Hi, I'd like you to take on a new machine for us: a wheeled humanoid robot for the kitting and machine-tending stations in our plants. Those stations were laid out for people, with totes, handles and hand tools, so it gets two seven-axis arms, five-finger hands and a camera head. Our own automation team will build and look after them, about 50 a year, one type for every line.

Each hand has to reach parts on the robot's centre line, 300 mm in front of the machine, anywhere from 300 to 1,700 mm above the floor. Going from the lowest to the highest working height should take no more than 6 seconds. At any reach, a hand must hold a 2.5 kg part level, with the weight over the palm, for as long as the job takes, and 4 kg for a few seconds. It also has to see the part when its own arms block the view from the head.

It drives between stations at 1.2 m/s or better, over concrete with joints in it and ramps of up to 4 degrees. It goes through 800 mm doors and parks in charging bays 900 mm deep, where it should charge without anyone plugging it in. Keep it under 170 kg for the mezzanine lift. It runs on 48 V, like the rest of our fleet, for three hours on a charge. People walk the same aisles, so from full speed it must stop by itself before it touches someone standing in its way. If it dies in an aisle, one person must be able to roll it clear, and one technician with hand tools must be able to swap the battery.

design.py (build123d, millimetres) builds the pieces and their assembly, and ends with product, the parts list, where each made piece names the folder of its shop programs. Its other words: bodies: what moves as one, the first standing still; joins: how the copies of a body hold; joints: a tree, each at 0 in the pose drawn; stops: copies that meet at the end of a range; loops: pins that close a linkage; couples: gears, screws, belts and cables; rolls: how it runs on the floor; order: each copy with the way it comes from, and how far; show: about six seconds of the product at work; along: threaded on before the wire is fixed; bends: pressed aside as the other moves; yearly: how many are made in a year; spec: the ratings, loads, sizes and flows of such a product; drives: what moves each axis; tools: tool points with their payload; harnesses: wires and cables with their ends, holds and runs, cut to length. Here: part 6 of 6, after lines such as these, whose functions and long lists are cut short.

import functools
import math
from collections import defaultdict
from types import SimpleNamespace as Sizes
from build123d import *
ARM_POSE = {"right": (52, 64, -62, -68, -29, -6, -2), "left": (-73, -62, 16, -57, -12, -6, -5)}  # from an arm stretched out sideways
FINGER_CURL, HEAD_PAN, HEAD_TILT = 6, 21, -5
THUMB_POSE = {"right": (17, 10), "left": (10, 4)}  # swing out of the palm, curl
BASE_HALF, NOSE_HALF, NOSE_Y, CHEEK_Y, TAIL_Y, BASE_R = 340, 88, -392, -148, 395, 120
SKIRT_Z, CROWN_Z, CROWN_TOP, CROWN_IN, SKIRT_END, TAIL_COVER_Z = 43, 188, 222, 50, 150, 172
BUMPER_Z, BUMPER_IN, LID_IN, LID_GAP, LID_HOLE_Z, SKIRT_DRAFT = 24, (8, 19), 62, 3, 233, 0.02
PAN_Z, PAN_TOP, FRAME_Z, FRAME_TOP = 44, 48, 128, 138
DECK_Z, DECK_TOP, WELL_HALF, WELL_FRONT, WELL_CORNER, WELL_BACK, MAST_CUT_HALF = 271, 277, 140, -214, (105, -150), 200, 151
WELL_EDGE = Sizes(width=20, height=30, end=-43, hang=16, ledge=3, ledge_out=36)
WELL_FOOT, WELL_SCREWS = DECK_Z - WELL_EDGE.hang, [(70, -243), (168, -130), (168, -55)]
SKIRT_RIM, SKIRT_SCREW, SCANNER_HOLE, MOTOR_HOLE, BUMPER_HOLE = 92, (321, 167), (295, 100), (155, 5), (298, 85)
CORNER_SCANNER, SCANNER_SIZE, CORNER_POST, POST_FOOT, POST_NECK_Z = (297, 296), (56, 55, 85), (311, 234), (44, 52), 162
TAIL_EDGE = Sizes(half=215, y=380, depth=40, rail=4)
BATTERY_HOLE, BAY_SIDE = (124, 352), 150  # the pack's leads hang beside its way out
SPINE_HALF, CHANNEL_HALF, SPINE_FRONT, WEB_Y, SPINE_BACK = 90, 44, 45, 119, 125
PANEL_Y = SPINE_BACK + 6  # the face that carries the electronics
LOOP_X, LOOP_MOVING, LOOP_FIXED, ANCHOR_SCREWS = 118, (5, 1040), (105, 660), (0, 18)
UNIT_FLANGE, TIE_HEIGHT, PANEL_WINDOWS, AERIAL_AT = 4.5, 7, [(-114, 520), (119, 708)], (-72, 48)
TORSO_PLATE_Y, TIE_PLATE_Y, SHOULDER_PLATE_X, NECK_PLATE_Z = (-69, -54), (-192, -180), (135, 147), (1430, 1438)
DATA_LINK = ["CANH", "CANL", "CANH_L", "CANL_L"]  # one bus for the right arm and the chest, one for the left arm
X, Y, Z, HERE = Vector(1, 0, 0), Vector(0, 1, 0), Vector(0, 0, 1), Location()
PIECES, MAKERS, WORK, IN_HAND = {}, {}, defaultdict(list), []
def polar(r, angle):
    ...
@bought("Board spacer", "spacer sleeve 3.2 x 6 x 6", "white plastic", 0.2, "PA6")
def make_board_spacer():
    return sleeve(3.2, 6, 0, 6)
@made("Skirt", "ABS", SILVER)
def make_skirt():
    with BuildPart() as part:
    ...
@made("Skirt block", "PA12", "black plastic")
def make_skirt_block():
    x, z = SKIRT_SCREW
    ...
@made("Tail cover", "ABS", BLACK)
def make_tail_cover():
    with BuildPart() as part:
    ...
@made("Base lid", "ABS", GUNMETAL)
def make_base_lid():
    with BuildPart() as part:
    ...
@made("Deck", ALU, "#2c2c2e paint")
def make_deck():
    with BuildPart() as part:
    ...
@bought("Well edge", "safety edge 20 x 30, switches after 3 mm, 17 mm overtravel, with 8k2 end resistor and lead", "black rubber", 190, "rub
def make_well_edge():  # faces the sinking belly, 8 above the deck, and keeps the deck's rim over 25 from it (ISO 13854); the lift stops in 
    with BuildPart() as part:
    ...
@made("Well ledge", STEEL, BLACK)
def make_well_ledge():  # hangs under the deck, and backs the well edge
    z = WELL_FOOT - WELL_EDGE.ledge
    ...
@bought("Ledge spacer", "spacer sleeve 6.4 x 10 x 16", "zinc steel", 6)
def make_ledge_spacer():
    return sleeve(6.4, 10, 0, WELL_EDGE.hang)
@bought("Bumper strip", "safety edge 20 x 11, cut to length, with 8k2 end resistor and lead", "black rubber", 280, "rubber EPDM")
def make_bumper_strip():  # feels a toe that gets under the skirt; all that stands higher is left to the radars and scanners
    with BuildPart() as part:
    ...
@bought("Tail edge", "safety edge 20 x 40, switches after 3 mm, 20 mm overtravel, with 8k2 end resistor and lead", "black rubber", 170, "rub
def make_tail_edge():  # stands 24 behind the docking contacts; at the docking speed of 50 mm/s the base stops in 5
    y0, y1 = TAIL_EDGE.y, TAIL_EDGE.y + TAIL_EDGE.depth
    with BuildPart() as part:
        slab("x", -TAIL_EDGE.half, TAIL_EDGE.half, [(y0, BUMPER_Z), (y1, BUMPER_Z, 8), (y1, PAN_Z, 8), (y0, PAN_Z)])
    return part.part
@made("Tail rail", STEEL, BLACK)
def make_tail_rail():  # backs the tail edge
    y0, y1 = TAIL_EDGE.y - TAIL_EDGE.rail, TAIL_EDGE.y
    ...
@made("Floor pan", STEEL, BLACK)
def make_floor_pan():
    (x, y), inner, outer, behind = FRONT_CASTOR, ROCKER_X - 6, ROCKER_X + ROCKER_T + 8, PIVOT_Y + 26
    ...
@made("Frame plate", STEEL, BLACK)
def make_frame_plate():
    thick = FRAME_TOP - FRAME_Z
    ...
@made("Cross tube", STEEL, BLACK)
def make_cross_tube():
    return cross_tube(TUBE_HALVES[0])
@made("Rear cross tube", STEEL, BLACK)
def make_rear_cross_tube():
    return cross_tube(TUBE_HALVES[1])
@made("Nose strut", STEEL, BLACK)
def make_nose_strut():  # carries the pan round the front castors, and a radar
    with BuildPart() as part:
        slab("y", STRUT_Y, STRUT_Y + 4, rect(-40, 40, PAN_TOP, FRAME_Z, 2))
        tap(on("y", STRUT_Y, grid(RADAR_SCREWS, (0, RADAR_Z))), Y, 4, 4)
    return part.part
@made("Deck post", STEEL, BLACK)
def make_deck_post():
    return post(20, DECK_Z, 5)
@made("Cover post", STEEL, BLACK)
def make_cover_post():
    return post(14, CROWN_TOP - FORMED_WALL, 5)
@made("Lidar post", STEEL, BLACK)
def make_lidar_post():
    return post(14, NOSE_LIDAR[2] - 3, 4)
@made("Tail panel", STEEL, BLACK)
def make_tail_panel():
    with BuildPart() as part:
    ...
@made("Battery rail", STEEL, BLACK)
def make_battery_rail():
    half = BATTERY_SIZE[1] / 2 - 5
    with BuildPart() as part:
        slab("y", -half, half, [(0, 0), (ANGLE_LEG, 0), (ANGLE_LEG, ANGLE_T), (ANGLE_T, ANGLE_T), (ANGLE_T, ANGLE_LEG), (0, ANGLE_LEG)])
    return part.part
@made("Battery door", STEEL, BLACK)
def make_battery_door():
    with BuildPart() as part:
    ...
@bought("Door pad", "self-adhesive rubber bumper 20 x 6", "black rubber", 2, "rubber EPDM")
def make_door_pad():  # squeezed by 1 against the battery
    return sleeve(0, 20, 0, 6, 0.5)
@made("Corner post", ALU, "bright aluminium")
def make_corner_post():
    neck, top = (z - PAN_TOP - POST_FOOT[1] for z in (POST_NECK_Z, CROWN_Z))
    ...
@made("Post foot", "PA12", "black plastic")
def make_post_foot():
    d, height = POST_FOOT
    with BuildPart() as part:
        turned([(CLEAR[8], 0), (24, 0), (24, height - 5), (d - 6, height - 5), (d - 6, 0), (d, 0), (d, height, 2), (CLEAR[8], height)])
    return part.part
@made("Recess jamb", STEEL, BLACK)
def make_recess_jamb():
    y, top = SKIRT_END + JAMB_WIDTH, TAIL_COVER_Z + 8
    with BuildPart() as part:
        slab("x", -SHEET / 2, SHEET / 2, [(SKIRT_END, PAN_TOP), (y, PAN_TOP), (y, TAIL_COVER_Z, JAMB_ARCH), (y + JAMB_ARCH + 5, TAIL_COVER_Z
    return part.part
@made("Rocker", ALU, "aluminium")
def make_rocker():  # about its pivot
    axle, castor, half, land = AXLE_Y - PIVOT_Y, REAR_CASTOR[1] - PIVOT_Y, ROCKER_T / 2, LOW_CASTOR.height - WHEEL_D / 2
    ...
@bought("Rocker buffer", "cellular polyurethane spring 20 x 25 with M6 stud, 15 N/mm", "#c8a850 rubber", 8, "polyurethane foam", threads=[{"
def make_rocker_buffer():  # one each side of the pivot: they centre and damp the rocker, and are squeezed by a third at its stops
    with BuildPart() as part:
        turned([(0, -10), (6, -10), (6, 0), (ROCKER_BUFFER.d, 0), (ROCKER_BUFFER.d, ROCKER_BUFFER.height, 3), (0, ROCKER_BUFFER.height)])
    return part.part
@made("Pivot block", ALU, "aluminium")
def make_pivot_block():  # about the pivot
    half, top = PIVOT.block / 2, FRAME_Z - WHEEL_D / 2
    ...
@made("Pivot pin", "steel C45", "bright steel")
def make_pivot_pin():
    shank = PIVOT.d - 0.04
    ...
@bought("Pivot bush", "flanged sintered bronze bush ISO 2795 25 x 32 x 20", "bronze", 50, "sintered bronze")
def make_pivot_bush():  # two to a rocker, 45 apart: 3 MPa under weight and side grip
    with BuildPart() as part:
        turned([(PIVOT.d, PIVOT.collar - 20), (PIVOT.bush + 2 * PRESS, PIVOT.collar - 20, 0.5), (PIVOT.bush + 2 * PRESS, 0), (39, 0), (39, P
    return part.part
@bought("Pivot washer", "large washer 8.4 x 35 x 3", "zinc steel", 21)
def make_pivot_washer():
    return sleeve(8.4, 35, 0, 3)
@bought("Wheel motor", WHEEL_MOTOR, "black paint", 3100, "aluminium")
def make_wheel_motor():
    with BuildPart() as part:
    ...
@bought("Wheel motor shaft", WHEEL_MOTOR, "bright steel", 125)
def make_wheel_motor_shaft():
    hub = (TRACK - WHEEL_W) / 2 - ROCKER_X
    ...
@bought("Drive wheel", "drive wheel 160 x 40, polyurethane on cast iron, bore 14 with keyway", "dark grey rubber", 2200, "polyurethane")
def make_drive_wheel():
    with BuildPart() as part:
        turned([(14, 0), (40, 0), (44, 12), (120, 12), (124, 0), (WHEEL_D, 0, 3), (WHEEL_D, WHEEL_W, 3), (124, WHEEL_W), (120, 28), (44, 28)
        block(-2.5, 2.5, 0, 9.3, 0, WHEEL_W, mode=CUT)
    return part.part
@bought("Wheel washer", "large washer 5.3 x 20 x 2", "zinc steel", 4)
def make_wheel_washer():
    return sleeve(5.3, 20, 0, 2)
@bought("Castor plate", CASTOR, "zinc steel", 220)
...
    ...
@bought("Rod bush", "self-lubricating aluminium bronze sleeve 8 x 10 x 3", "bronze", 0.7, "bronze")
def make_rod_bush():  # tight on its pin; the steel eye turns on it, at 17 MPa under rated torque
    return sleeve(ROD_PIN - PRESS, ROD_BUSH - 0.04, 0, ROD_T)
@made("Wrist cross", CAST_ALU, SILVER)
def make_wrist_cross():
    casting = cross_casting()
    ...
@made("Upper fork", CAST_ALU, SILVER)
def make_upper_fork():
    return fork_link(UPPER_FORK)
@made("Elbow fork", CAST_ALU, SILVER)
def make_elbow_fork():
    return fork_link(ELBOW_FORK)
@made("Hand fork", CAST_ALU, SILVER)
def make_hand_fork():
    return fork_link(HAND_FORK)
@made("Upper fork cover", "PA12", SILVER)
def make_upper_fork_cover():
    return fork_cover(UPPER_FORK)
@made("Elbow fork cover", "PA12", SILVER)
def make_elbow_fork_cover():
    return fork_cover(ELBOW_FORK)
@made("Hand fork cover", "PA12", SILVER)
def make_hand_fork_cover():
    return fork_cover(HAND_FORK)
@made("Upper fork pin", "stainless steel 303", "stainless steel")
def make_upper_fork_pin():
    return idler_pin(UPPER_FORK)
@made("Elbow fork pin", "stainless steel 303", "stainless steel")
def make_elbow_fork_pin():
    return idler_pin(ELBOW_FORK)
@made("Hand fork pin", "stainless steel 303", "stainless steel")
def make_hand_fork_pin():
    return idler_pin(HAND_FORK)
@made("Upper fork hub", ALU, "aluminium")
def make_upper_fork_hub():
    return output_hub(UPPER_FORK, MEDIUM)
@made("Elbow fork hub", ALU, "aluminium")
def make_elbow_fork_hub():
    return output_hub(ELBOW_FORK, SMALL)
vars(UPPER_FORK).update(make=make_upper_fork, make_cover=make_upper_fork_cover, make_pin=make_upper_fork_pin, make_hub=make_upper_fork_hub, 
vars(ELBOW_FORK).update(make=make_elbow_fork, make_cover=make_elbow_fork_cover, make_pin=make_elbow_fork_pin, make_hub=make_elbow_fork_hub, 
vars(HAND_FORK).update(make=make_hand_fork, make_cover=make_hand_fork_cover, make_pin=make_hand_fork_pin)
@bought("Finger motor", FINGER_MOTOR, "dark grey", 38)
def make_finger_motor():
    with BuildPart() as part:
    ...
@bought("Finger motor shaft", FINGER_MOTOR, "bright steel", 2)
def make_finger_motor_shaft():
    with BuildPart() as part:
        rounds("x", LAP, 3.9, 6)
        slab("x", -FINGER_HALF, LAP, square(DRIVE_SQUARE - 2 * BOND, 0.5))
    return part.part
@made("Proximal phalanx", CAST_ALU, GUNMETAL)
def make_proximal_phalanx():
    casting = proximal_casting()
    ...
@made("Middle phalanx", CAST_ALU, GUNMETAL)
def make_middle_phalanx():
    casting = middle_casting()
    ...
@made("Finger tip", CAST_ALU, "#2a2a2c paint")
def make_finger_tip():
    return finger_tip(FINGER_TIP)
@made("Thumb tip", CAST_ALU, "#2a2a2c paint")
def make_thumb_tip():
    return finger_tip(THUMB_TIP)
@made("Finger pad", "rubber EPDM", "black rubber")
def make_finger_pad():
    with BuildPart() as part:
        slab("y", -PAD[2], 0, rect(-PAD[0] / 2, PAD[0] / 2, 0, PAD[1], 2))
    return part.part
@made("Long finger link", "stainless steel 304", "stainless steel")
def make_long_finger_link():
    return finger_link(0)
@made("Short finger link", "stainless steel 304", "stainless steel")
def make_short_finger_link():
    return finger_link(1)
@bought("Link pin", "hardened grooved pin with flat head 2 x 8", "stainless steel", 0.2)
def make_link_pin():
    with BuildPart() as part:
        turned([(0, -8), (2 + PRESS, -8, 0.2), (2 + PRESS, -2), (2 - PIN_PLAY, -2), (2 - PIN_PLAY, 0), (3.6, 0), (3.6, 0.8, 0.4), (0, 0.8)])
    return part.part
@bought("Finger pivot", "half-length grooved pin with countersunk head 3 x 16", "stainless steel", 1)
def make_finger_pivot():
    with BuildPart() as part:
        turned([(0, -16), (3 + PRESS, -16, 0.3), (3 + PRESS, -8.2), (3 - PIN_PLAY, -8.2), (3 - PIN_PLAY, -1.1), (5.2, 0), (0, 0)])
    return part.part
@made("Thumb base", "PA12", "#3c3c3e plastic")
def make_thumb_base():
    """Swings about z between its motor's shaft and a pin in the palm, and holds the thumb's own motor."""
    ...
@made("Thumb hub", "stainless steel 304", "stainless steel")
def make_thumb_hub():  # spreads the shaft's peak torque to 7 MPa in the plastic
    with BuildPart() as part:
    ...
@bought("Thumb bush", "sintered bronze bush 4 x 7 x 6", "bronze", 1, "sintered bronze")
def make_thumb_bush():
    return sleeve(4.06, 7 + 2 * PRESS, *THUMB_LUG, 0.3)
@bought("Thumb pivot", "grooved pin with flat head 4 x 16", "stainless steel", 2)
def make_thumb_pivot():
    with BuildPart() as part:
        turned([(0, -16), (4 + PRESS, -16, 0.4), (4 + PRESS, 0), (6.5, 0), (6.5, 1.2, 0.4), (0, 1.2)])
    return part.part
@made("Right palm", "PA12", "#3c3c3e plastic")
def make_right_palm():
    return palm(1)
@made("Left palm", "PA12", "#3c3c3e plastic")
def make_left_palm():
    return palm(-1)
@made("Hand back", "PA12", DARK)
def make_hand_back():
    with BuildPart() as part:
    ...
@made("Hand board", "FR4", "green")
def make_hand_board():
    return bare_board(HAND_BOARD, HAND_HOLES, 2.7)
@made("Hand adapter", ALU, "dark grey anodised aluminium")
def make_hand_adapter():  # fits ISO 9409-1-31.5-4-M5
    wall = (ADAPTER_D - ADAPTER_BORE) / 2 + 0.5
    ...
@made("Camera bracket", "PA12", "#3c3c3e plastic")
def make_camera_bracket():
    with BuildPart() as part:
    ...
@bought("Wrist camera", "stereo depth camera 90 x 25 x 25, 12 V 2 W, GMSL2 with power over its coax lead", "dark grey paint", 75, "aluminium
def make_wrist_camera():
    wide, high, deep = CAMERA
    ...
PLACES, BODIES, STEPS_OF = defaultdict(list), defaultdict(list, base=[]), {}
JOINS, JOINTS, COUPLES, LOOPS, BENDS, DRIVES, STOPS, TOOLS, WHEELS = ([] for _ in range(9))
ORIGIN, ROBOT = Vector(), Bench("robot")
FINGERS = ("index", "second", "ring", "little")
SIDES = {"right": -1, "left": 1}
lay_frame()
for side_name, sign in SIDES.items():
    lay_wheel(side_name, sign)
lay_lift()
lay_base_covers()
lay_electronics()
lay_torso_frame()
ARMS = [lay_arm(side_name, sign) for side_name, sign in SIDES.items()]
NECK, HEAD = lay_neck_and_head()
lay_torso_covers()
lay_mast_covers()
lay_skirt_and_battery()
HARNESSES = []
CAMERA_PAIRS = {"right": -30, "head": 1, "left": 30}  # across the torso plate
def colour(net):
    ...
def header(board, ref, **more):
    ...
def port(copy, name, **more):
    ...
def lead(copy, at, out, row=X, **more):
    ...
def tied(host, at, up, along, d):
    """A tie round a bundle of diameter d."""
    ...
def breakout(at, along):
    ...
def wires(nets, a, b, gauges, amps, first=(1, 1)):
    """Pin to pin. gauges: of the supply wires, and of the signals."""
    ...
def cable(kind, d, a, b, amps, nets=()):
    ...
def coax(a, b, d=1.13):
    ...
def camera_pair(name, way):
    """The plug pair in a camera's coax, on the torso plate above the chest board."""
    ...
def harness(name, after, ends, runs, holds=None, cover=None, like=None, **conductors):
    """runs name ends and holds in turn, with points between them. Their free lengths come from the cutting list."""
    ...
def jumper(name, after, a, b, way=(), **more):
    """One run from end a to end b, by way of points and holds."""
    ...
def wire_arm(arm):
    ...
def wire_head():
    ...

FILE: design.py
def wire_cabinet():
    board, heavy = "Power board-1", lambda net, a, b: [net, a, b, f"AWG10 silicone {colour(net)}", 40]
    ends = {"battery": port("Battery-1", "supply", after="Battery-1"), "board": header(board, "J1"), "in": port("Main switch-1", "in"), "out": port("Main switch-1", "out")}
    holds = {"grommet": tied(FRAME, (134, 295, FRAME_TOP), Z, -Y, 9), "frame": tied(FRAME, (110, 215, FRAME_TOP), Z, -Y, 9), "panel": tied(PANEL, (105, PANEL_Y, 300), Y, Z, 9), "fork": breakout((110, 190, 365), Vector(0, 0.8, 0.6))}
    runs = [["battery", (*BATTERY_HOLE, FRAME_TOP), "grommet", "frame", (105, 160, 195), "panel", "fork"], ["fork", (135, 200, 430), (135, 155, 461), "board"], ["fork", (80, 270, 345), "in"], ["fork", (74, 265, 365), "out"]]
    harness("battery", board, ends, runs, holds, wires=[heavy("GND", "battery.1", "board.1"), heavy("PACK", "battery.2", "in.1"), heavy("BAT", "out.1", "board.2")])
    jumper("docking", board, lead("Docking contacts-1", (0, -5, 0), -Y, pitch=6), port("Battery-1", "charge", after="Battery-1"),
           [(15, 350, 152), tied(FRAME, (70, 346, FRAME_TOP), Z, X, 6.5), (118, 346, FRAME_TOP)], wires=wires(["GND", "CHARGE"], "a", "b", ["AWG14 silicone"], 20))
    ends = {"board": header(board, "J2", out=Y), "in": port("Contactor-1", "in"), "out": port("Contactor-2", "out")}
    harness("contactor loop", board, ends, [["board", "fork"], ["fork", (-15, 228, 555), "in"], ["fork", (58, 228, 555), "out"]], {"fork": breakout((15, 225, 505), Z)},
            wires=[heavy("BAT", "board.1", "in.1"), heavy("DRIVES", "out.1", "board.2")])
    jumper("contactor bridge", board, port("Contactor-1", "out"), port("Contactor-2", "in"), [(22, 212, 565)], wires=[heavy("BRIDGE", "a.1", "b.1")])
    for ref, unit, nets, gauge, amps, way in (("J3", "Wheel drive", ["GND", "+48V_W"], 12, 22, [(-50, 210, 398)]), ("J4", "Lift drive", ["GND", "+48V_Z"], 16, 12, [(40, 200, 398)]),
                                              ("J6", "Converter", ["+48V_C", "GND", "LOGIC", "GND"], 16, 8, [(88, 175, 530), *(tied(PANEL, (95, PANEL_Y, z), Y, Z, 7) for z in (600, 735)), (75, 198, 785)]),
                                              ("J7", "Controller", ["+24V_C", "GND"], 18, 4, [(24, 168, 520), (23, 172, 590), (24, 215, 630)]), ("J8", "Safety relay", ["+24V_S", "GND"], 22, 1.2, [(-76, 235, 520)])):
        jumper(unit.lower() + " supply", board, header(board, ref, keyed="labelled " + unit.lower()), port(unit + "-1", "supply"), way, wires=wires(nets, "a", "b", [f"AWG{gauge} silicone"], amps))
    jumper("fan", board, header(board, "J9"), lead("Fan-1", (-30, -12, 40), Z, pitch=1.5), [(-40, 270, 460)], cover="sleeve", wires=wires(["+24V_F", "GND"], "a", "b", ["AWG24"], 0.1))
    can = wires(["CANH", "CANL", "GND"], "a", "b", ["AWG24"] * 2, 0.05)
    jumper("drive bus", board, port("Controller-1", "bus"), port("Lift drive-1", "bus"), [(-2, 255, 600), (0, 250, 480), (15, 205, 370)], cover="twisted", wires=can)
    jumper("drive bus link", board, port("Lift drive-1", "bus out"), port("Wheel drive-1", "bus"), [(0, 198, 330)], cover="twisted", wires=can)


def wire_stop_circuit():
    after, relay, channels = "Power board-1", "Safety relay-1", ["STO1", "STO2", "GND"]
    ends = {"relay": port(relay, "coils"), "K1": port("Contactor-1", "coil"), "K2": port("Contactor-2", "coil")}
    harness("coils", after, ends, [["relay", "fork"], ["fork", "K1"], ["fork", (35, 235, 598), "K2"]], {"fork": breakout((-32, 255, 590), X)},
            wires=[w for k, first in (("K1", 1), ("K2", 5)) for w in wires([k, "GND", k + "_TEST", k + "_OPEN"], "relay", k, ["AWG22"], 0.2, (first, 1))])
    ends = {"relay": port(relay, "drives"), "wheels": port("Wheel drive-1", "torque off"), "lift": port("Lift drive-1", "torque off")}
    harness("torque off", after, ends, [["relay", (-40, 255, 510), "fork"], ["fork", "wheels"], ["fork", "lift"]], {"fork": breakout((-8, 220, 410), -Z)},
            wires=[*wires(["RAMP1", "RAMP2", "GND", "CREEP1", "CREEP2"], "relay", "wheels", ["AWG24"], 0.05), *wires(channels, "relay", "lift", ["AWG24"], 0.05, (6, 1))])
    ends = {"board": header("Power board-1", "J11"), "switch": port("Release switch-1", "contacts"),
            **{name: port(unit, "release") for name, unit in (("wheels", "Wheel drive-1"), ("lift", "Lift drive-1"), ("controller", "Controller-1"))}}
    runs = [["switch", (55, 270, 312), "fork"], ["fork", (0, 215, 305), "wheels"], ["fork", "lift"], ["fork", (62, 205, 400), "board"], ["board", (72, 190, 470), "tie", (62, 222, 625), "controller"]]
    harness("brake release", after, ends, runs, {"fork": breakout((55, 230, 325), -Y), "tie": tied("Contactor-2", (77.5, 172, 580), X, Z, 3)},
            wires=[[net, a, b, f"AWG22 {colour(net)}", amps] for net, a, b, amps in (
                ("+48V_B", "board.1", "switch.1", 1.5), ("FREE_WHEELS", "switch.2", "wheels.1", 0.4), ("FREE_LIFT", "switch.3", "lift.1", 0.3),
                ("FREE_ARMS", "switch.4", "board.4", 1.5), ("FREE_ARMS", "board.3", "controller.1", 0.01), ("GND", "board.2", "controller.2", 0.01))])
    jumper("stop signal", after, port(relay, "controller"), port("Controller-1", "safety"), [(-35, 240, 632)], cover="twisted", wires=wires(["STOP", "WATCHDOG", "GND"], "a", "b", ["AWG24"], 0.05))


def wire_base():
    after, servo = "Power board-1", [cable("hybrid servo cable, 3 x 1.5 + brake and encoder pairs", 8, "a", "b", 11)]  # on high-current Mini-Fit contacts
    for n, (side, s) in enumerate(SIDES.items(), 1):
        jumper(side + " wheel motor", after, lead(f"Wheel motor-{n}", (-30, 0, -150), -X, Z), port("Wheel drive-1", side + " motor", amps=13, mm2=1.5),
               [(s * 95, 0, 80), (s * 152, 3, 133), tied(FRAME, (s * 150, 90, FRAME_TOP), Z, Y, 8), (s * 120, 165, 170), (s * 20 - 50, 170, 215)], cables=servo)
    jumper("lift motor", after, lead("Lift motor-1", (40, -30, -125), X, Z), port("Lift drive-1", "motor", amps=13, mm2=1.5),
           [(95, 32, 182), tied("Spine-1", (SPINE_HALF, 100, 195), X, Y, 8), (88, 148, 220)], cables=servo)
    network = lambda name: cable("Cat5e patch lead", 4, name, name + " port", 0.3)
    riser = lambda s, d: {f"z{z}": tied(PANEL, (s * (144 if z > 400 else 134), PANEL_Y, z), Y, Z, d) for z in (300, 440, 560, 660)}
    scanner_lead = lambda s, z=38: lead(f"Corner scanner-{1 if s > 0 else 2}", (-s * 16, -SCANNER_SIZE[0] / 2, z), -Y)
    scanner_plug = lambda s: scanner_lead(s, 22) | {"by": "M8 5"}
    tail_pair = lambda way: {"on": FRAME, "by": "JST SM 2", "at": Vector(-152, 235, FRAME_TOP + 3.5), "out": Y * way, "row": X, "fitted_in_place": True}
    field = lambda name, a, b: cable("5x0.25 sensor cable", 4.2, a, b, 0.25, ["+24V_S", "GND", name + "_OSSD1", name + "_OSSD2", "NEAR_FIELD"])
    scanner = lambda s: [(s * 279, CORNER_POST[1], 80), (s * SCANNER_HOLE[0], SKIRT_END, SCANNER_HOLE[1]), (s * 285, 120, 122), (s * 280, 128, 165), (s * 245, 155, 168), "scanner tie"]
    ends = {"left scanner": scanner_lead(1), "BMS": port("Battery-1", "BMS", after="Battery-1"), **{n + " port": port("Controller-1", n) for n in ("left scanner", "battery")}}
    holds = {"scanner tie": tied(FRAME, (195, 172, FRAME_TOP), Z, -X, 4), "BMS tie": tied(FRAME, (152, 290, FRAME_TOP), Z, -Y, 3), "fork": breakout((138, 150, 220), Z), **riser(1, 6)}
    runs = [["left scanner", *scanner(1), "fork"], ["BMS", (126, 342, FRAME_TOP), "BMS tie", (145, 190, 155), "fork"], ["fork", "z300", "z440", "z560", "z660"],
            ["z660", (105, 230, 722), "left scanner port"], ["z660", (100, 215, 745), "battery port"]]
    harness("left scanner", after, ends, runs, holds, cables=[network("left scanner"), cable("3x0.14 twisted cable", 3, "BMS", "battery port", 0.05, ["CANH_B", "CANL_B", "GND"])])
    for n, s in ((1, 1), (2, -1)):  # the radars' outputs lie in series
        way = [(s * 185, -258, 178), tied(FRAME, (s * 135, -280, FRAME_TOP), Z, Vector(-1, -s).normalized(), 4), (s * 62, -360, 172)]
        jumper(f"radar link {n}", after, port(f"Safety radar-{n}", "out"), port(f"Safety radar-{n + 1}", "in"), way[::s], cables=[field(f"RADAR{n}", "a", "b")])
    jumper("tail edge", after, lead("Tail edge-1", (-BATTERY_HOLE[0], TAIL_EDGE.y, BUMPER_Z + 9), -Y), tail_pair(1),
           [(-BATTERY_HOLE[0], BATTERY_HOLE[1], PAN_TOP), (-126, 348, FRAME_TOP), tied(FRAME, (-152, 300, FRAME_TOP), Z, -Y, 3)], cables=[cable("2x0.14 sensor cable", 2.8, "a", "b", 0.01, ["TAIL1", "TAIL2"])])
    links, fields = ("right scanner", "nose lidar", "service"), ("radars", "right field", "left field")
    ends = {"right scanner": scanner_lead(-1), "nose lidar": lead("Dome lidar-2", (0, 32.5, 10), Y), "service": port("Service socket-1", "link"), "reset": port("Reset button-1", "contacts"),
            "bumper": lead("Bumper strip-1", (BUMPER_IN[1] - BASE_HALF, BUMPER_HOLE[1], BUMPER_Z + 8), X, Y), "well": lead("Well edge-1", (-WELL_HALF - WELL_EDGE.width / 2, WELL_EDGE.end, WELL_FOOT + 5), Y),
            "tail": tail_pair(-1) | {"mates": "tail edge.b"}, "radars": port("Safety radar-3", "out"), "left field": scanner_plug(1), "right field": scanner_plug(-1),
            **{n + " port": port("Controller-1", n) for n in links}, **{n + " port": port("Safety relay-1", n, fitted_in_place=True) for n in ("edges", "reset", *fields)}}
    holds = {"scanner tie": tied(FRAME, (-195, 172, FRAME_TOP), Z, X, 6), "nose tie": tied(FRAME, (-80, -250, FRAME_TOP), Z, -X, 4), "side tie": tied(FRAME, (-190, 0, FRAME_TOP), Z, Y, 4),
             "left tie": tied(FRAME, (205, 190, FRAME_TOP), Z, -X, 4), "spine tie": tied("Spine-1", (0, SPINE_BACK, 258), Y, -X, 4),
             "radar tie": tied(FRAME, (-205, -80, FRAME_TOP), Z, Y, 4), "well tie": tied(FRAME, (-168, 70, FRAME_TOP), Z, Y, 3),
             "fork": breakout((-138, 150, 220), Z), "service fork": breakout((-120, 215, 355), Vector(-0.3, -0.8, 0.5)), **riser(-1, 13)}
    runs = [["right scanner", *scanner(-1), "fork"], ["bumper", (-BUMPER_HOLE[0], BUMPER_HOLE[1], PAN_TOP), *scanner(-1)[3:]], ["well", (-150, 5, 240), "well tie", (-148, 135, 175), "fork"],
            ["right field", *scanner(-1)], ["left field", *scanner(1)[:-1], "left tie", (150, 172, 165), (85, 140, 250), "spine tie", (-80, 138, 235), (-115, 142, 185), "fork"],
            ["tail", (-150, 175, 160), "fork"], ["radars", (-232, -195, 172), (-215, -120, 155), "radar tie", "side tie"],
            *(["z560", (-132, 230, z), name + " port"] for name, z in (("radars", 600), ("right field", 575), ("left field", 555))),
            ["nose lidar", "nose tie", (-165, -160, 147), "side tie", (-175, 120, 165), "fork"], ["fork", "z300", "z440", "z560", "z660"],
            ["service", "service fork"], ["reset", "service fork"], ["service fork", "z440"], ["z560", (-135, 240, 590), (-105, 275, 591), "edges port"], ["z560", (-138, 245, 600), (-95, 290, 600), "reset port"],
            ["z660", (-108, 230, 730), "right scanner port"], ["z660", (-102, 228, 706), "nose lidar port"], ["z660", (-95, 245, 750), "service port"]]
    edges = [{"kind": "2x0.14 sensor cable", "d": 2.8, "from": name, "to": "edges port", "cores": [[f"{name.upper()}{i}", str(i), str(first + i), shade, 0.01] for i, shade in ((1, "brown"), (2, "white"))]}
             for name, first in (("bumper", 0), ("well", 2), ("tail", 4))]
    harness("base sensors", after, ends, runs, holds, cables=[*map(network, links), *edges, *(field(n.split()[0].upper(), n, n + " port") for n in fields),
                                                              cable("2x0.14 sensor cable", 2.8, "reset", "reset port", 0.01, ["S33", "S34"])])

    limits = [f"limit {n}" for n in (1, 2, 3)]
    ends = {"stop": port("Stop button-1", "contacts"), "relay": port("Safety relay-1", "button"), "mast lidar": lead("Dome lidar-1", (-32.5, 16, 10), -X, Y),
            **{name: lead(f"Limit sensor-{n}", (-9, 44, 0), Y) for n, name in enumerate(limits, 1)}, **{name + " port": port("Controller-1", name) for name in ("mast lidar", *limits)}}
    holds = {**{f"z{z}": tied("Spine-1", (-SPINE_HALF, 113, z), -X, -Z, d) for z, d in ((1120, 7), (1000, 8), (880, 8), (760, 8), (640, 8), (480, 3), (400, 3))}, "window": breakout((-114, 150, PANEL_WINDOWS[0][1]), Y),
             "fork": tied("Safety relay-1", (-113, 195, 590), -X, Z, 9)}
    runs = [["stop", (-20, 136, 1185), (-80, 135, 1165), "z1120"], ["mast lidar", (-75, 90, 1196), (-99, 108, 1165), "z1120"], ["z1120", "z1000", "z880", "z760", "z640", (-110, 110, 545), "window", "fork"],
            ["limit 3", (-103, 90, 1048), "z1000"], ["limit 2", (-103, 90, 690), "z640"], ["limit 1", (-103, 90, 345), "z400", "z480", (-110, 112, 505), "window"],
            ["fork", (-112, 225, 640), (-88, 262, 625), "relay"], ["fork", (-95, 235, 668), "mast lidar port"], *(["fork", (-90 + 10 * i, 222, 645), name + " port"] for i, name in enumerate(limits))]
    harness("mast", after, ends, runs, holds, cables=[cable("4x0.25 control cable", 4.2, "stop", "relay", 0.05, ["S11", "S12", "S21", "S22"]), network("mast lidar"),
                                                      *(cable("3x0.14 sensor cable", 2.8, name, name + " port", 0.05, ["+24V_C", "GND", f"LIMIT{n}"]) for n, name in enumerate(limits, 1))])


def wire_lift():
    chest = lambda ref: header("Chest board-1", ref, fitted_in_place=True)
    ends = {"supply": header("Power board-1", "J5", keyed="labelled torso"), "logic": header("Power board-1", "J10", keyed="labelled torso"), "data": port("Controller-1", "torso"),
            "chest supply": chest("J1"), "chest logic": chest("J7"), "chest data": chest("J2"),
            **{f"{name} port": port("Controller-1", f"{name} camera") for name in CAMERA_PAIRS}, **{f"{name} camera": camera_pair(name, -1) for name in CAMERA_PAIRS}}
    holds = {"board": breakout((40, 200, 520), Vector(0.8, 0, 0.6)), "controller": breakout((100, 235, 700), Vector(0.8, -0.5, 0.3)), "window": breakout((119, 170, 712), -Y),
             "fixed": {"tie": "Chain bracket-1", "at": [LOOP_X, *LOOP_FIXED], "along": -Z}, "moving": {"tie": "Chain bracket-2", "at": [LOOP_X, *LOOP_MOVING], "along": -Z},
             "torso": tied("Torso plate-1", (22, sum(TORSO_PLATE_Y) / 2, 1085), -Z, -Y, 11), "cameras": breakout((0, -100, 1215), Z)}
    middle, eye = (LOOP_FIXED[0] + LOOP_MOVING[0]) / 2, LOOP_GUIDE.origin + (SPINE_HALF, 0, LOOP_MOVING[1])
    bend = [(LOOP_X, middle + y, LOOP_FIXED[1] - CHAIN.bend + z) for y, z in (polar(LOOP_FIXED[0] - middle, -a) for a in range(0, 181, 45))]
    runs = [["supply", "board"], ["logic", "board"], {"via": ["board", (110, 215, 640), "window"], "cover": "ties"}, *([end, "controller"] for end in ("data", *(f"{name} port" for name in CAMERA_PAIRS))), ["controller", "window"],
            ["window", (LOOP_X, 113, 702), "fixed"], {"via": ["fixed", *bend, "moving"], "chain": True}, ["moving", (112, -3, 1070), eye, (50, -41, 1073), "torso"],
            ["torso", (36, -120, 1085), "chest supply"], ["torso", (23, -105, 1085), "chest logic"], ["torso", (10, -115, 1085), "chest data"], ["torso", (-8, -115, 1110), "cameras"],
            *(["cameras", f"{name} camera"] for name in CAMERA_PAIRS)]
    harness("lift", "@torso frame", ends, runs, holds,
            wires=[*wires(["GND", "+48V"], "supply", "chest supply", ["AWG12 silicone"], 22), *wires(["+24V", "GND"], "logic", "chest logic", ["AWG22 silicone"], 2)],
            cables=[cable("4x0.14 twisted-pair chain cable", 4.2, "data", "chest data", 0.05, DATA_LINK), *(coax(f"{name} port", f"{name} camera", 1.8) for name in CAMERA_PAIRS)])


PANEL, FRAME = "Electronics panel-1", "Frame plate-1"
wire_cabinet()
wire_stop_circuit()
wire_base()
wire_lift()
wire_head()
for each_arm in ARMS:
    wire_arm(each_arm)

def copies(name):
    shape = MAKERS[name]()
    return [place * shape for place in PLACES[name]]


def grip(side, curl):
    return {f"{side} {finger}": curl for finger in FINGERS} | {f"{side} thumb": curl / 5 - THUMB_POSE[side][1], f"{side} thumb swing": 5 - THUMB_POSE[side][0]}


def arm_move(side, angles):
    """Angles from the arm stretched out sideways."""
    return {f"{side} J{i}": a - q for i, (a, q) in enumerate(zip(angles, ARM_POSE[side]), 1)}


if __name__ == "__main__":
    assembly = Compound(children=[
        *copies("Frame plate"),  # Frame plate
        *copies("Cross tube"),  # Cross tube
        *copies("Rear cross tube"),  # Rear cross tube
        *copies("Nose strut"),  # Nose strut
        *copies("Floor pan"),  # Floor pan
        *copies("Deck post"),  # Deck post
        *copies("Cover post"),  # Cover post
        *copies("Lidar post"),  # Lidar post
        *copies("Battery rail"),  # Battery rail
        *copies("Tail panel"),  # Tail panel
        *copies("Recess jamb"),  # Recess jamb
        *copies("Tail rail"),  # Tail rail
        *copies("Grommet 40x10"),  # Grommet 40x10
        *copies("Grommet 26x2"),  # Grommet 26x2
        *copies("Grommet 26x4"),  # Grommet 26x4
        *copies("Docking contacts"),  # Docking contacts
        *copies("Button screw M4x8"),  # Button screw M4x8
        *copies("Castor plate"),  # Castor plate
        *copies("Castor fork"),  # Castor fork
        *copies("Castor wheel"),  # Castor wheel
        *copies("Cap screw M8x12"),  # Cap screw M8x12
        *copies("Rocker"),  # Rocker
        *copies("Rocker buffer"),  # Rocker buffer
        *copies("Pivot pin"),  # Pivot pin
        *copies("Countersunk screw M6x20"),  # Countersunk screw M6x20
        *copies("Pivot block"),  # Pivot block
        *copies("Pivot bush"),  # Pivot bush
        *copies("Pivot washer"),  # Pivot washer
        *copies("Cap screw M8x16"),  # Cap screw M8x16
        *copies("Wheel motor"),  # Wheel motor
        *copies("Wheel motor shaft"),  # Wheel motor shaft
        *copies("Cap screw M5x30"),  # Cap screw M5x30
        *copies("Drive wheel"),  # Drive wheel
        *copies("Wheel washer"),  # Wheel washer
        *copies("Cap screw M5x16"),  # Cap screw M5x16
        *copies("Rear castor head"),  # Rear castor head
        *copies("Rear castor fork"),  # Rear castor fork
        *copies("Rear castor wheel"),  # Rear castor wheel
        *copies("Cap screw M8x25"),  # Cap screw M8x25
        *copies("Spine"),  # Spine
        *copies("Rail"),  # Rail
        *copies("Rail block"),  # Rail block
        *copies("Cap screw M5x18"),  # Cap screw M5x18
        *copies("Rail strip"),  # Rail strip
        *copies("Bearing shelf"),  # Bearing shelf
        *copies("Bearing 15x32x18 outer ring"),  # Bearing 15x32x18 outer ring
        *copies("Bearing 15x32x18 inner ring"),  # Bearing 15x32x18 inner ring
        *copies("Bearing keeper"),  # Bearing keeper
        *copies("Button screw M4x10"),  # Button screw M4x10
        *copies("Buffer"),  # Buffer
        *copies("Ball screw"),  # Ball screw
        *copies("Ball nut"),  # Ball nut
        *copies("Nut holder"),  # Nut holder
        *copies("Cap screw M6x20"),  # Cap screw M6x20
        *copies("Lock nut"),  # Lock nut
        *copies("Coupling"),  # Coupling
        *copies("Motor shelf"),  # Motor shelf
        *copies("Lift motor"),  # Lift motor
        *copies("Lift motor shaft"),  # Lift motor shaft
        *copies("Cap screw M5x25"),  # Cap screw M5x25
        *copies("Cap screw M4x16"),  # Cap screw M4x16
        *copies("Spine cap"),  # Spine cap
        *copies("Countersunk screw M6x25"),  # Countersunk screw M6x25
        *copies("Bearing 15x32x9 outer ring"),  # Bearing 15x32x9 outer ring
        *copies("Bearing 15x32x9 inner ring"),  # Bearing 15x32x9 inner ring
        *copies("Mast foot"),  # Mast foot
        *copies("Countersunk screw M8x35"),  # Countersunk screw M8x35
        *copies("Carriage"),  # Carriage
        *copies("Washer M5"),  # Washer M5
        *copies("Carriage bracket"),  # Carriage bracket
        *copies("Fixed cable anchor"),  # Fixed cable anchor
        *copies("Cap screw M4x12"),  # Cap screw M4x12
        *copies("Chain bracket"),  # Chain bracket
        *copies("Button screw M3x10"),  # Button screw M3x10
        *copies("Moving cable anchor"),  # Moving cable anchor
        *copies("Energy chain"),  # Energy chain
        *copies("Limit dog"),  # Limit dog
        *copies("Limit sensor"),  # Limit sensor
        *copies("Cap screw M3x8"),  # Cap screw M3x8
        *copies("Cover hanger"),  # Cover hanger
        *copies("Cap screw M4x20"),  # Cap screw M4x20
        *copies("Column cover"),  # Column cover
        *copies("Lidar spacer"),  # Lidar spacer
        *copies("Lidar plate"),  # Lidar plate
        *copies("Dome lidar"),  # Dome lidar
        *copies("Cap screw M4x25"),  # Cap screw M4x25
        *copies("Cap screw M10x25"),  # Cap screw M10x25
        *copies("Corner scanner"),  # Corner scanner
        *copies("Cap screw M4x10"),  # Cap screw M4x10
        *copies("Post foot"),  # Post foot
        *copies("Corner post"),  # Corner post
        *copies("Cap screw M8x70"),  # Cap screw M8x70
        *copies("Safety radar"),  # Safety radar
        *copies("Bumper strip"),  # Bumper strip
        *copies("Tail edge"),  # Tail edge
        *copies("Tail cover"),  # Tail cover
        *copies("Button screw M5x12"),  # Button screw M5x12
        *copies("Base lid"),  # Base lid
        *copies("Deck"),  # Deck
        *copies("Ledge spacer"),  # Ledge spacer
        *copies("Well ledge"),  # Well ledge
        *copies("Cap screw M6x25"),  # Cap screw M6x25
        *copies("Well edge"),  # Well edge
        *copies("Countersunk screw M5x16"),  # Countersunk screw M5x16
        *copies("Electronics panel"),  # Electronics panel
        *copies("Button screw M4x12"),  # Button screw M4x12
        *copies("Grommet 36x6"),  # Grommet 36x6
        *copies("Controller"),  # Controller
        *copies("Wheel drive"),  # Wheel drive
        *copies("Lift drive"),  # Lift drive
        *copies("Safety relay"),  # Safety relay
        *copies("Contactor"),  # Contactor
        *copies("Converter"),  # Converter
        *copies("Service panel"),  # Service panel
        *copies("Clinch nut"),  # Clinch nut
        *copies("Fan"),  # Fan
        *copies("Main switch"),  # Main switch
        *copies("Panel nut"),  # Panel nut
        *copies("Release switch"),  # Release switch
        *copies("Reset button"),  # Reset button
        *copies("Service socket"),  # Service socket
        *copies("Aerial"),  # Aerial
        *copies("Board spacer"),  # Board spacer
        *copies("Power board"),  # Power board
        *copies("Cap screw M3x12"),  # Cap screw M3x12
        *copies("Torso plate"),  # Torso plate
        *copies("Torso rib"),  # Torso rib
        *copies("Countersunk screw M6x30"),  # Countersunk screw M6x30
        *copies("Chest board"),  # Chest board
        *copies("Cap screw M3x16"),  # Cap screw M3x16
        *copies("Shoulder"),  # Shoulder
        *copies("Upper arm"),  # Upper arm
        *copies("Forearm"),  # Forearm
        *copies("Wrist cross"),  # Wrist cross
        *copies("Motor casing 20"),  # Motor casing 20
        *copies("Stator 20"),  # Stator 20
        *copies("Rotor shaft 20"),  # Rotor shaft 20
        *copies("Rotor 20"),  # Rotor 20
        *copies("Bearing plate 20"),  # Bearing plate 20
        *copies("Bearing 20x27x4 outer ring"),  # Bearing 20x27x4 outer ring
        *copies("Bearing 20x27x4 inner ring"),  # Bearing 20x27x4 inner ring
        *copies("Wave washer 27"),  # Wave washer 27
        *copies("Gear housing 20"),  # Gear housing 20
        *copies("Flexspline 20"),  # Flexspline 20
        *copies("Wave generator 20"),  # Wave generator 20
        *copies("Gear seal 20"),  # Gear seal 20
        *copies("Brake 52"),  # Brake 52
        *copies("Brake disc 52"),  # Brake disc 52
        *copies("Cap screw M2.5x8"),  # Cap screw M2.5x8
        *copies("Motor encoder ring 52"),  # Motor encoder ring 52
        *copies("Cable tube 20"),  # Cable tube 20
        *copies("Output encoder ring 52"),  # Output encoder ring 52
        *copies("Board pillar 52"),  # Board pillar 52
        *copies("Joint board 52"),  # Joint board 52
        *copies("Sems screw M2x20"),  # Sems screw M2x20
        *copies("Motor casing 17"),  # Motor casing 17
        *copies("Stator 17"),  # Stator 17
        *copies("Rotor shaft 17"),  # Rotor shaft 17
        *copies("Rotor 17"),  # Rotor 17
        *copies("Bearing plate 17"),  # Bearing plate 17
        *copies("Gear housing 17"),  # Gear housing 17
        *copies("Flexspline 17"),  # Flexspline 17
        *copies("Wave generator 17"),  # Wave generator 17
        *copies("Gear seal 17"),  # Gear seal 17
        *copies("Cable tube 17"),  # Cable tube 17
        *copies("Wire anchor 52"),  # Wire anchor 52
        *copies("Motor casing 14"),  # Motor casing 14
        *copies("Stator 14"),  # Stator 14
        *copies("Rotor shaft 14"),  # Rotor shaft 14
        *copies("Rotor 14"),  # Rotor 14
        *copies("Bearing plate 14"),  # Bearing plate 14
        *copies("Bearing 15x21x4 outer ring"),  # Bearing 15x21x4 outer ring
        *copies("Bearing 15x21x4 inner ring"),  # Bearing 15x21x4 inner ring
        *copies("Wave washer 21"),  # Wave washer 21
        *copies("Gear housing 14"),  # Gear housing 14
        *copies("Flexspline 14"),  # Flexspline 14
        *copies("Wave generator 14"),  # Wave generator 14
        *copies("Gear seal 14"),  # Gear seal 14
        *copies("Brake 41"),  # Brake 41
        *copies("Brake disc 41"),  # Brake disc 41
        *copies("Cap screw M2x8"),  # Cap screw M2x8
        *copies("Motor encoder ring 41"),  # Motor encoder ring 41
        *copies("Cable tube 14"),  # Cable tube 14
        *copies("Output encoder ring 41"),  # Output encoder ring 41
        *copies("Board pillar 41"),  # Board pillar 41
        *copies("Joint board 41"),  # Joint board 41
        *copies("Wire anchor 41"),  # Wire anchor 41
        *copies("Sems screw M2x16"),  # Sems screw M2x16
        *copies("Cap screw M2.5x12"),  # Cap screw M2.5x12
        *copies("Upper fork hub"),  # Upper fork hub
        *copies("Upper fork guide"),  # Upper fork guide
        *copies("Elbow fork hub"),  # Elbow fork hub
        *copies("Elbow fork guide"),  # Elbow fork guide
        *copies("Wrist crank"),  # Wrist crank
        *copies("Countersunk screw M3x12"),  # Countersunk screw M3x12
        *copies("Dowel 8x9"),  # Dowel 8x9
        *copies("Rod bush"),  # Rod bush
        *copies("Barrel cap 14"),  # Barrel cap 14
        *copies("Hand fork"),  # Hand fork
        *copies("Dowel 3x16"),  # Dowel 3x16
        *copies("Hand fork pin"),  # Hand fork pin
        *copies("Button screw M3x6"),  # Button screw M3x6
        *copies("Wrist rod"),  # Wrist rod
        *copies("Wrist cheek"),  # Wrist cheek
        *copies("Bearing 20x36x8 outer ring"),  # Bearing 20x36x8 outer ring
        *copies("Bearing 20x36x8 inner ring"),  # Bearing 20x36x8 inner ring
        *copies("Wrist keeper"),  # Wrist keeper
        *copies("Countersunk screw M3x8"),  # Countersunk screw M3x8
        *copies("Trunnion screw"),  # Trunnion screw
        *copies("Dowel 4x14"),  # Dowel 4x14
        *copies("Countersunk screw M4x16"),  # Countersunk screw M4x16
        *copies("Countersunk screw M3x16"),  # Countersunk screw M3x16
        *copies("Tool flange"),  # Tool flange
        *copies("Right palm"),  # Right palm
        *copies("Finger motor"),  # Finger motor
        *copies("Finger motor shaft"),  # Finger motor shaft
        *copies("Proximal phalanx"),  # Proximal phalanx
        *copies("Middle phalanx"),  # Middle phalanx
        *copies("Finger pivot"),  # Finger pivot
        *copies("Long finger link"),  # Long finger link
        *copies("Link pin"),  # Link pin
        *copies("Finger tip"),  # Finger tip
        *copies("Short finger link"),  # Short finger link
        *copies("Finger pad"),  # Finger pad
        *copies("Thumb base"),  # Thumb base
        *copies("Thumb hub"),  # Thumb hub
        *copies("Thumb tip"),  # Thumb tip
        *copies("Thumb bush"),  # Thumb bush
        *copies("Thumb pivot"),  # Thumb pivot
        *copies("Hand board"),  # Hand board
        *copies("Tapping screw 2.2x6.5"),  # Tapping screw 2.2x6.5
        *copies("Dowel 5x8"),  # Dowel 5x8
        *copies("Hand adapter"),  # Hand adapter
        *copies("Cap screw M5x12"),  # Cap screw M5x12
        *copies("Camera bracket"),  # Camera bracket
        *copies("Wrist camera"),  # Wrist camera
        *copies("Button screw M3x8"),  # Button screw M3x8
        *copies("Tapping screw 2.9x13"),  # Tapping screw 2.9x13
        *copies("Hand back"),  # Hand back
        *copies("Tapping screw 2.2x9.5"),  # Tapping screw 2.2x9.5
        *copies("Ball stud"),  # Ball stud
        *copies("Hand fork cover"),  # Hand fork cover
        *copies("Cheek cover"),  # Cheek cover
        *copies("Shoulder plate"),  # Shoulder plate
        *copies("Barrel cap 20"),  # Barrel cap 20
        *copies("Upper fork"),  # Upper fork
        *copies("Dowel 5x20"),  # Dowel 5x20
        *copies("Upper fork pin"),  # Upper fork pin
        *copies("Upper fork cover"),  # Upper fork cover
        *copies("Barrel cap 17"),  # Barrel cap 17
        *copies("Elbow fork"),  # Elbow fork
        *copies("Dowel 4x18"),  # Dowel 4x18
        *copies("Cap screw M4x14"),  # Cap screw M4x14
        *copies("Elbow fork pin"),  # Elbow fork pin
        *copies("Elbow fork cover"),  # Elbow fork cover
        *copies("Forearm hatch"),  # Forearm hatch
        *copies("Left palm"),  # Left palm
        *copies("Neck plate"),  # Neck plate
        *copies("Grommet 28x8"),  # Grommet 28x8
        *copies("Pan servo"),  # Pan servo
        *copies("Pan horn"),  # Pan horn
        *copies("Neck disc"),  # Neck disc
        *copies("Tilt servo"),  # Tilt servo
        *copies("Tilt horn"),  # Tilt horn
        *copies("Countersunk screw M3x10"),  # Countersunk screw M3x10
        *copies("Washer M3"),  # Washer M3
        *copies("Cap screw M3x10"),  # Cap screw M3x10
        *copies("Neck cover"),  # Neck cover
        *copies("Collar"),  # Collar
        *copies("Tapping screw 2.9x16"),  # Tapping screw 2.9x16
        *copies("Head yoke"),  # Head yoke
        *copies("Head base"),  # Head base
        *copies("Head camera"),  # Head camera
        *copies("Light board"),  # Light board
        *copies("Tapping screw 2.9x9.5"),  # Tapping screw 2.9x9.5
        *copies("Head shell"),  # Head shell
        *copies("Camera window"),  # Camera window
        *copies("Side lens"),  # Side lens
        *copies("Tie plate"),  # Tie plate
        *copies("Chest shell"),  # Chest shell
        *copies("Tapping screw 2.9x19"),  # Tapping screw 2.9x19
        *copies("Back shell"),  # Back shell
        *copies("Button screw M4x16"),  # Button screw M4x16
        *copies("Belly shell"),  # Belly shell
        *copies("Blue panel"),  # Blue panel
        *copies("Grille"),  # Grille
        *copies("Cap screw M4x35"),  # Cap screw M4x35
        *copies("Left side cover"),  # Left side cover
        *copies("Left flared foot"),  # Left flared foot
        *copies("Red reflector"),  # Red reflector
        *copies("Cover block"),  # Cover block
        *copies("Right side cover"),  # Right side cover
        *copies("Right flared foot"),  # Right flared foot
        *copies("Cabinet back"),  # Cabinet back
        *copies("Mast arch"),  # Mast arch
        *copies("Mast hood"),  # Mast hood
        *copies("Stop button"),  # Stop button
        *copies("Cap screw M4x40"),  # Cap screw M4x40
        *copies("Skirt"),  # Skirt
        *copies("Skirt block"),  # Skirt block
        *copies("Tapping screw 4.2x16"),  # Tapping screw 4.2x16
        *copies("Battery"),  # Battery
        *copies("Battery door"),  # Battery door
        *copies("Door pad"),  # Door pad
        *copies("Tie mount"),  # Tie mount
        *copies("Wire clip"),  # Wire clip
        *copies("Trunk clip"),  # Trunk clip
        *copies("Coax clip"),  # Coax clip
    ])

product = {
    "name": "Wheeled dual-arm humanoid robot",
    "yearly": 50,
    "pieces": PIECES,
    "bodies": BODIES,
    "joins": JOINS,
    "joints": JOINTS,
    "stops": STOPS,
    "loops": LOOPS,
    "couples": COUPLES,
    "bends": BENDS,
    "drives": DRIVES,
    "tools": TOOLS,
    "rolls": {"along": [0, -1, 0], "wheels": WHEELS},
    "harnesses": HARNESSES,
    "order": ROBOT.steps,
    "show": [
        {"move": {"roll": 400, "head pan": -HEAD_PAN, **arm_move("right", (30, 75, -90, -60, -90, 0, 0)), **arm_move("left", (-30, -75, -90, -60, -90, 0, 0))}, "seconds": 2},
        {"move": {"lift": -380, "head tilt": 25, **{f"{side} thumb swing": 60 for side in SIDES}}, "seconds": 2.6},
        {"move": {**arm_move("right", (50, 85, -90, -40, -70, -15, -20)), **arm_move("left", (-50, -85, -90, -40, -110, 15, -20))}, "seconds": 1},
        {"move": {**grip("right", 28), **grip("left", 28)}, "seconds": 0.8},
        {"move": {"lift": -200, "roll": 100, "head tilt": 0, "head pan": 35}, "seconds": 1.4},
    ],
    "spec": {"grams": 140000, "volts": 48, "run_hours": 3},
}
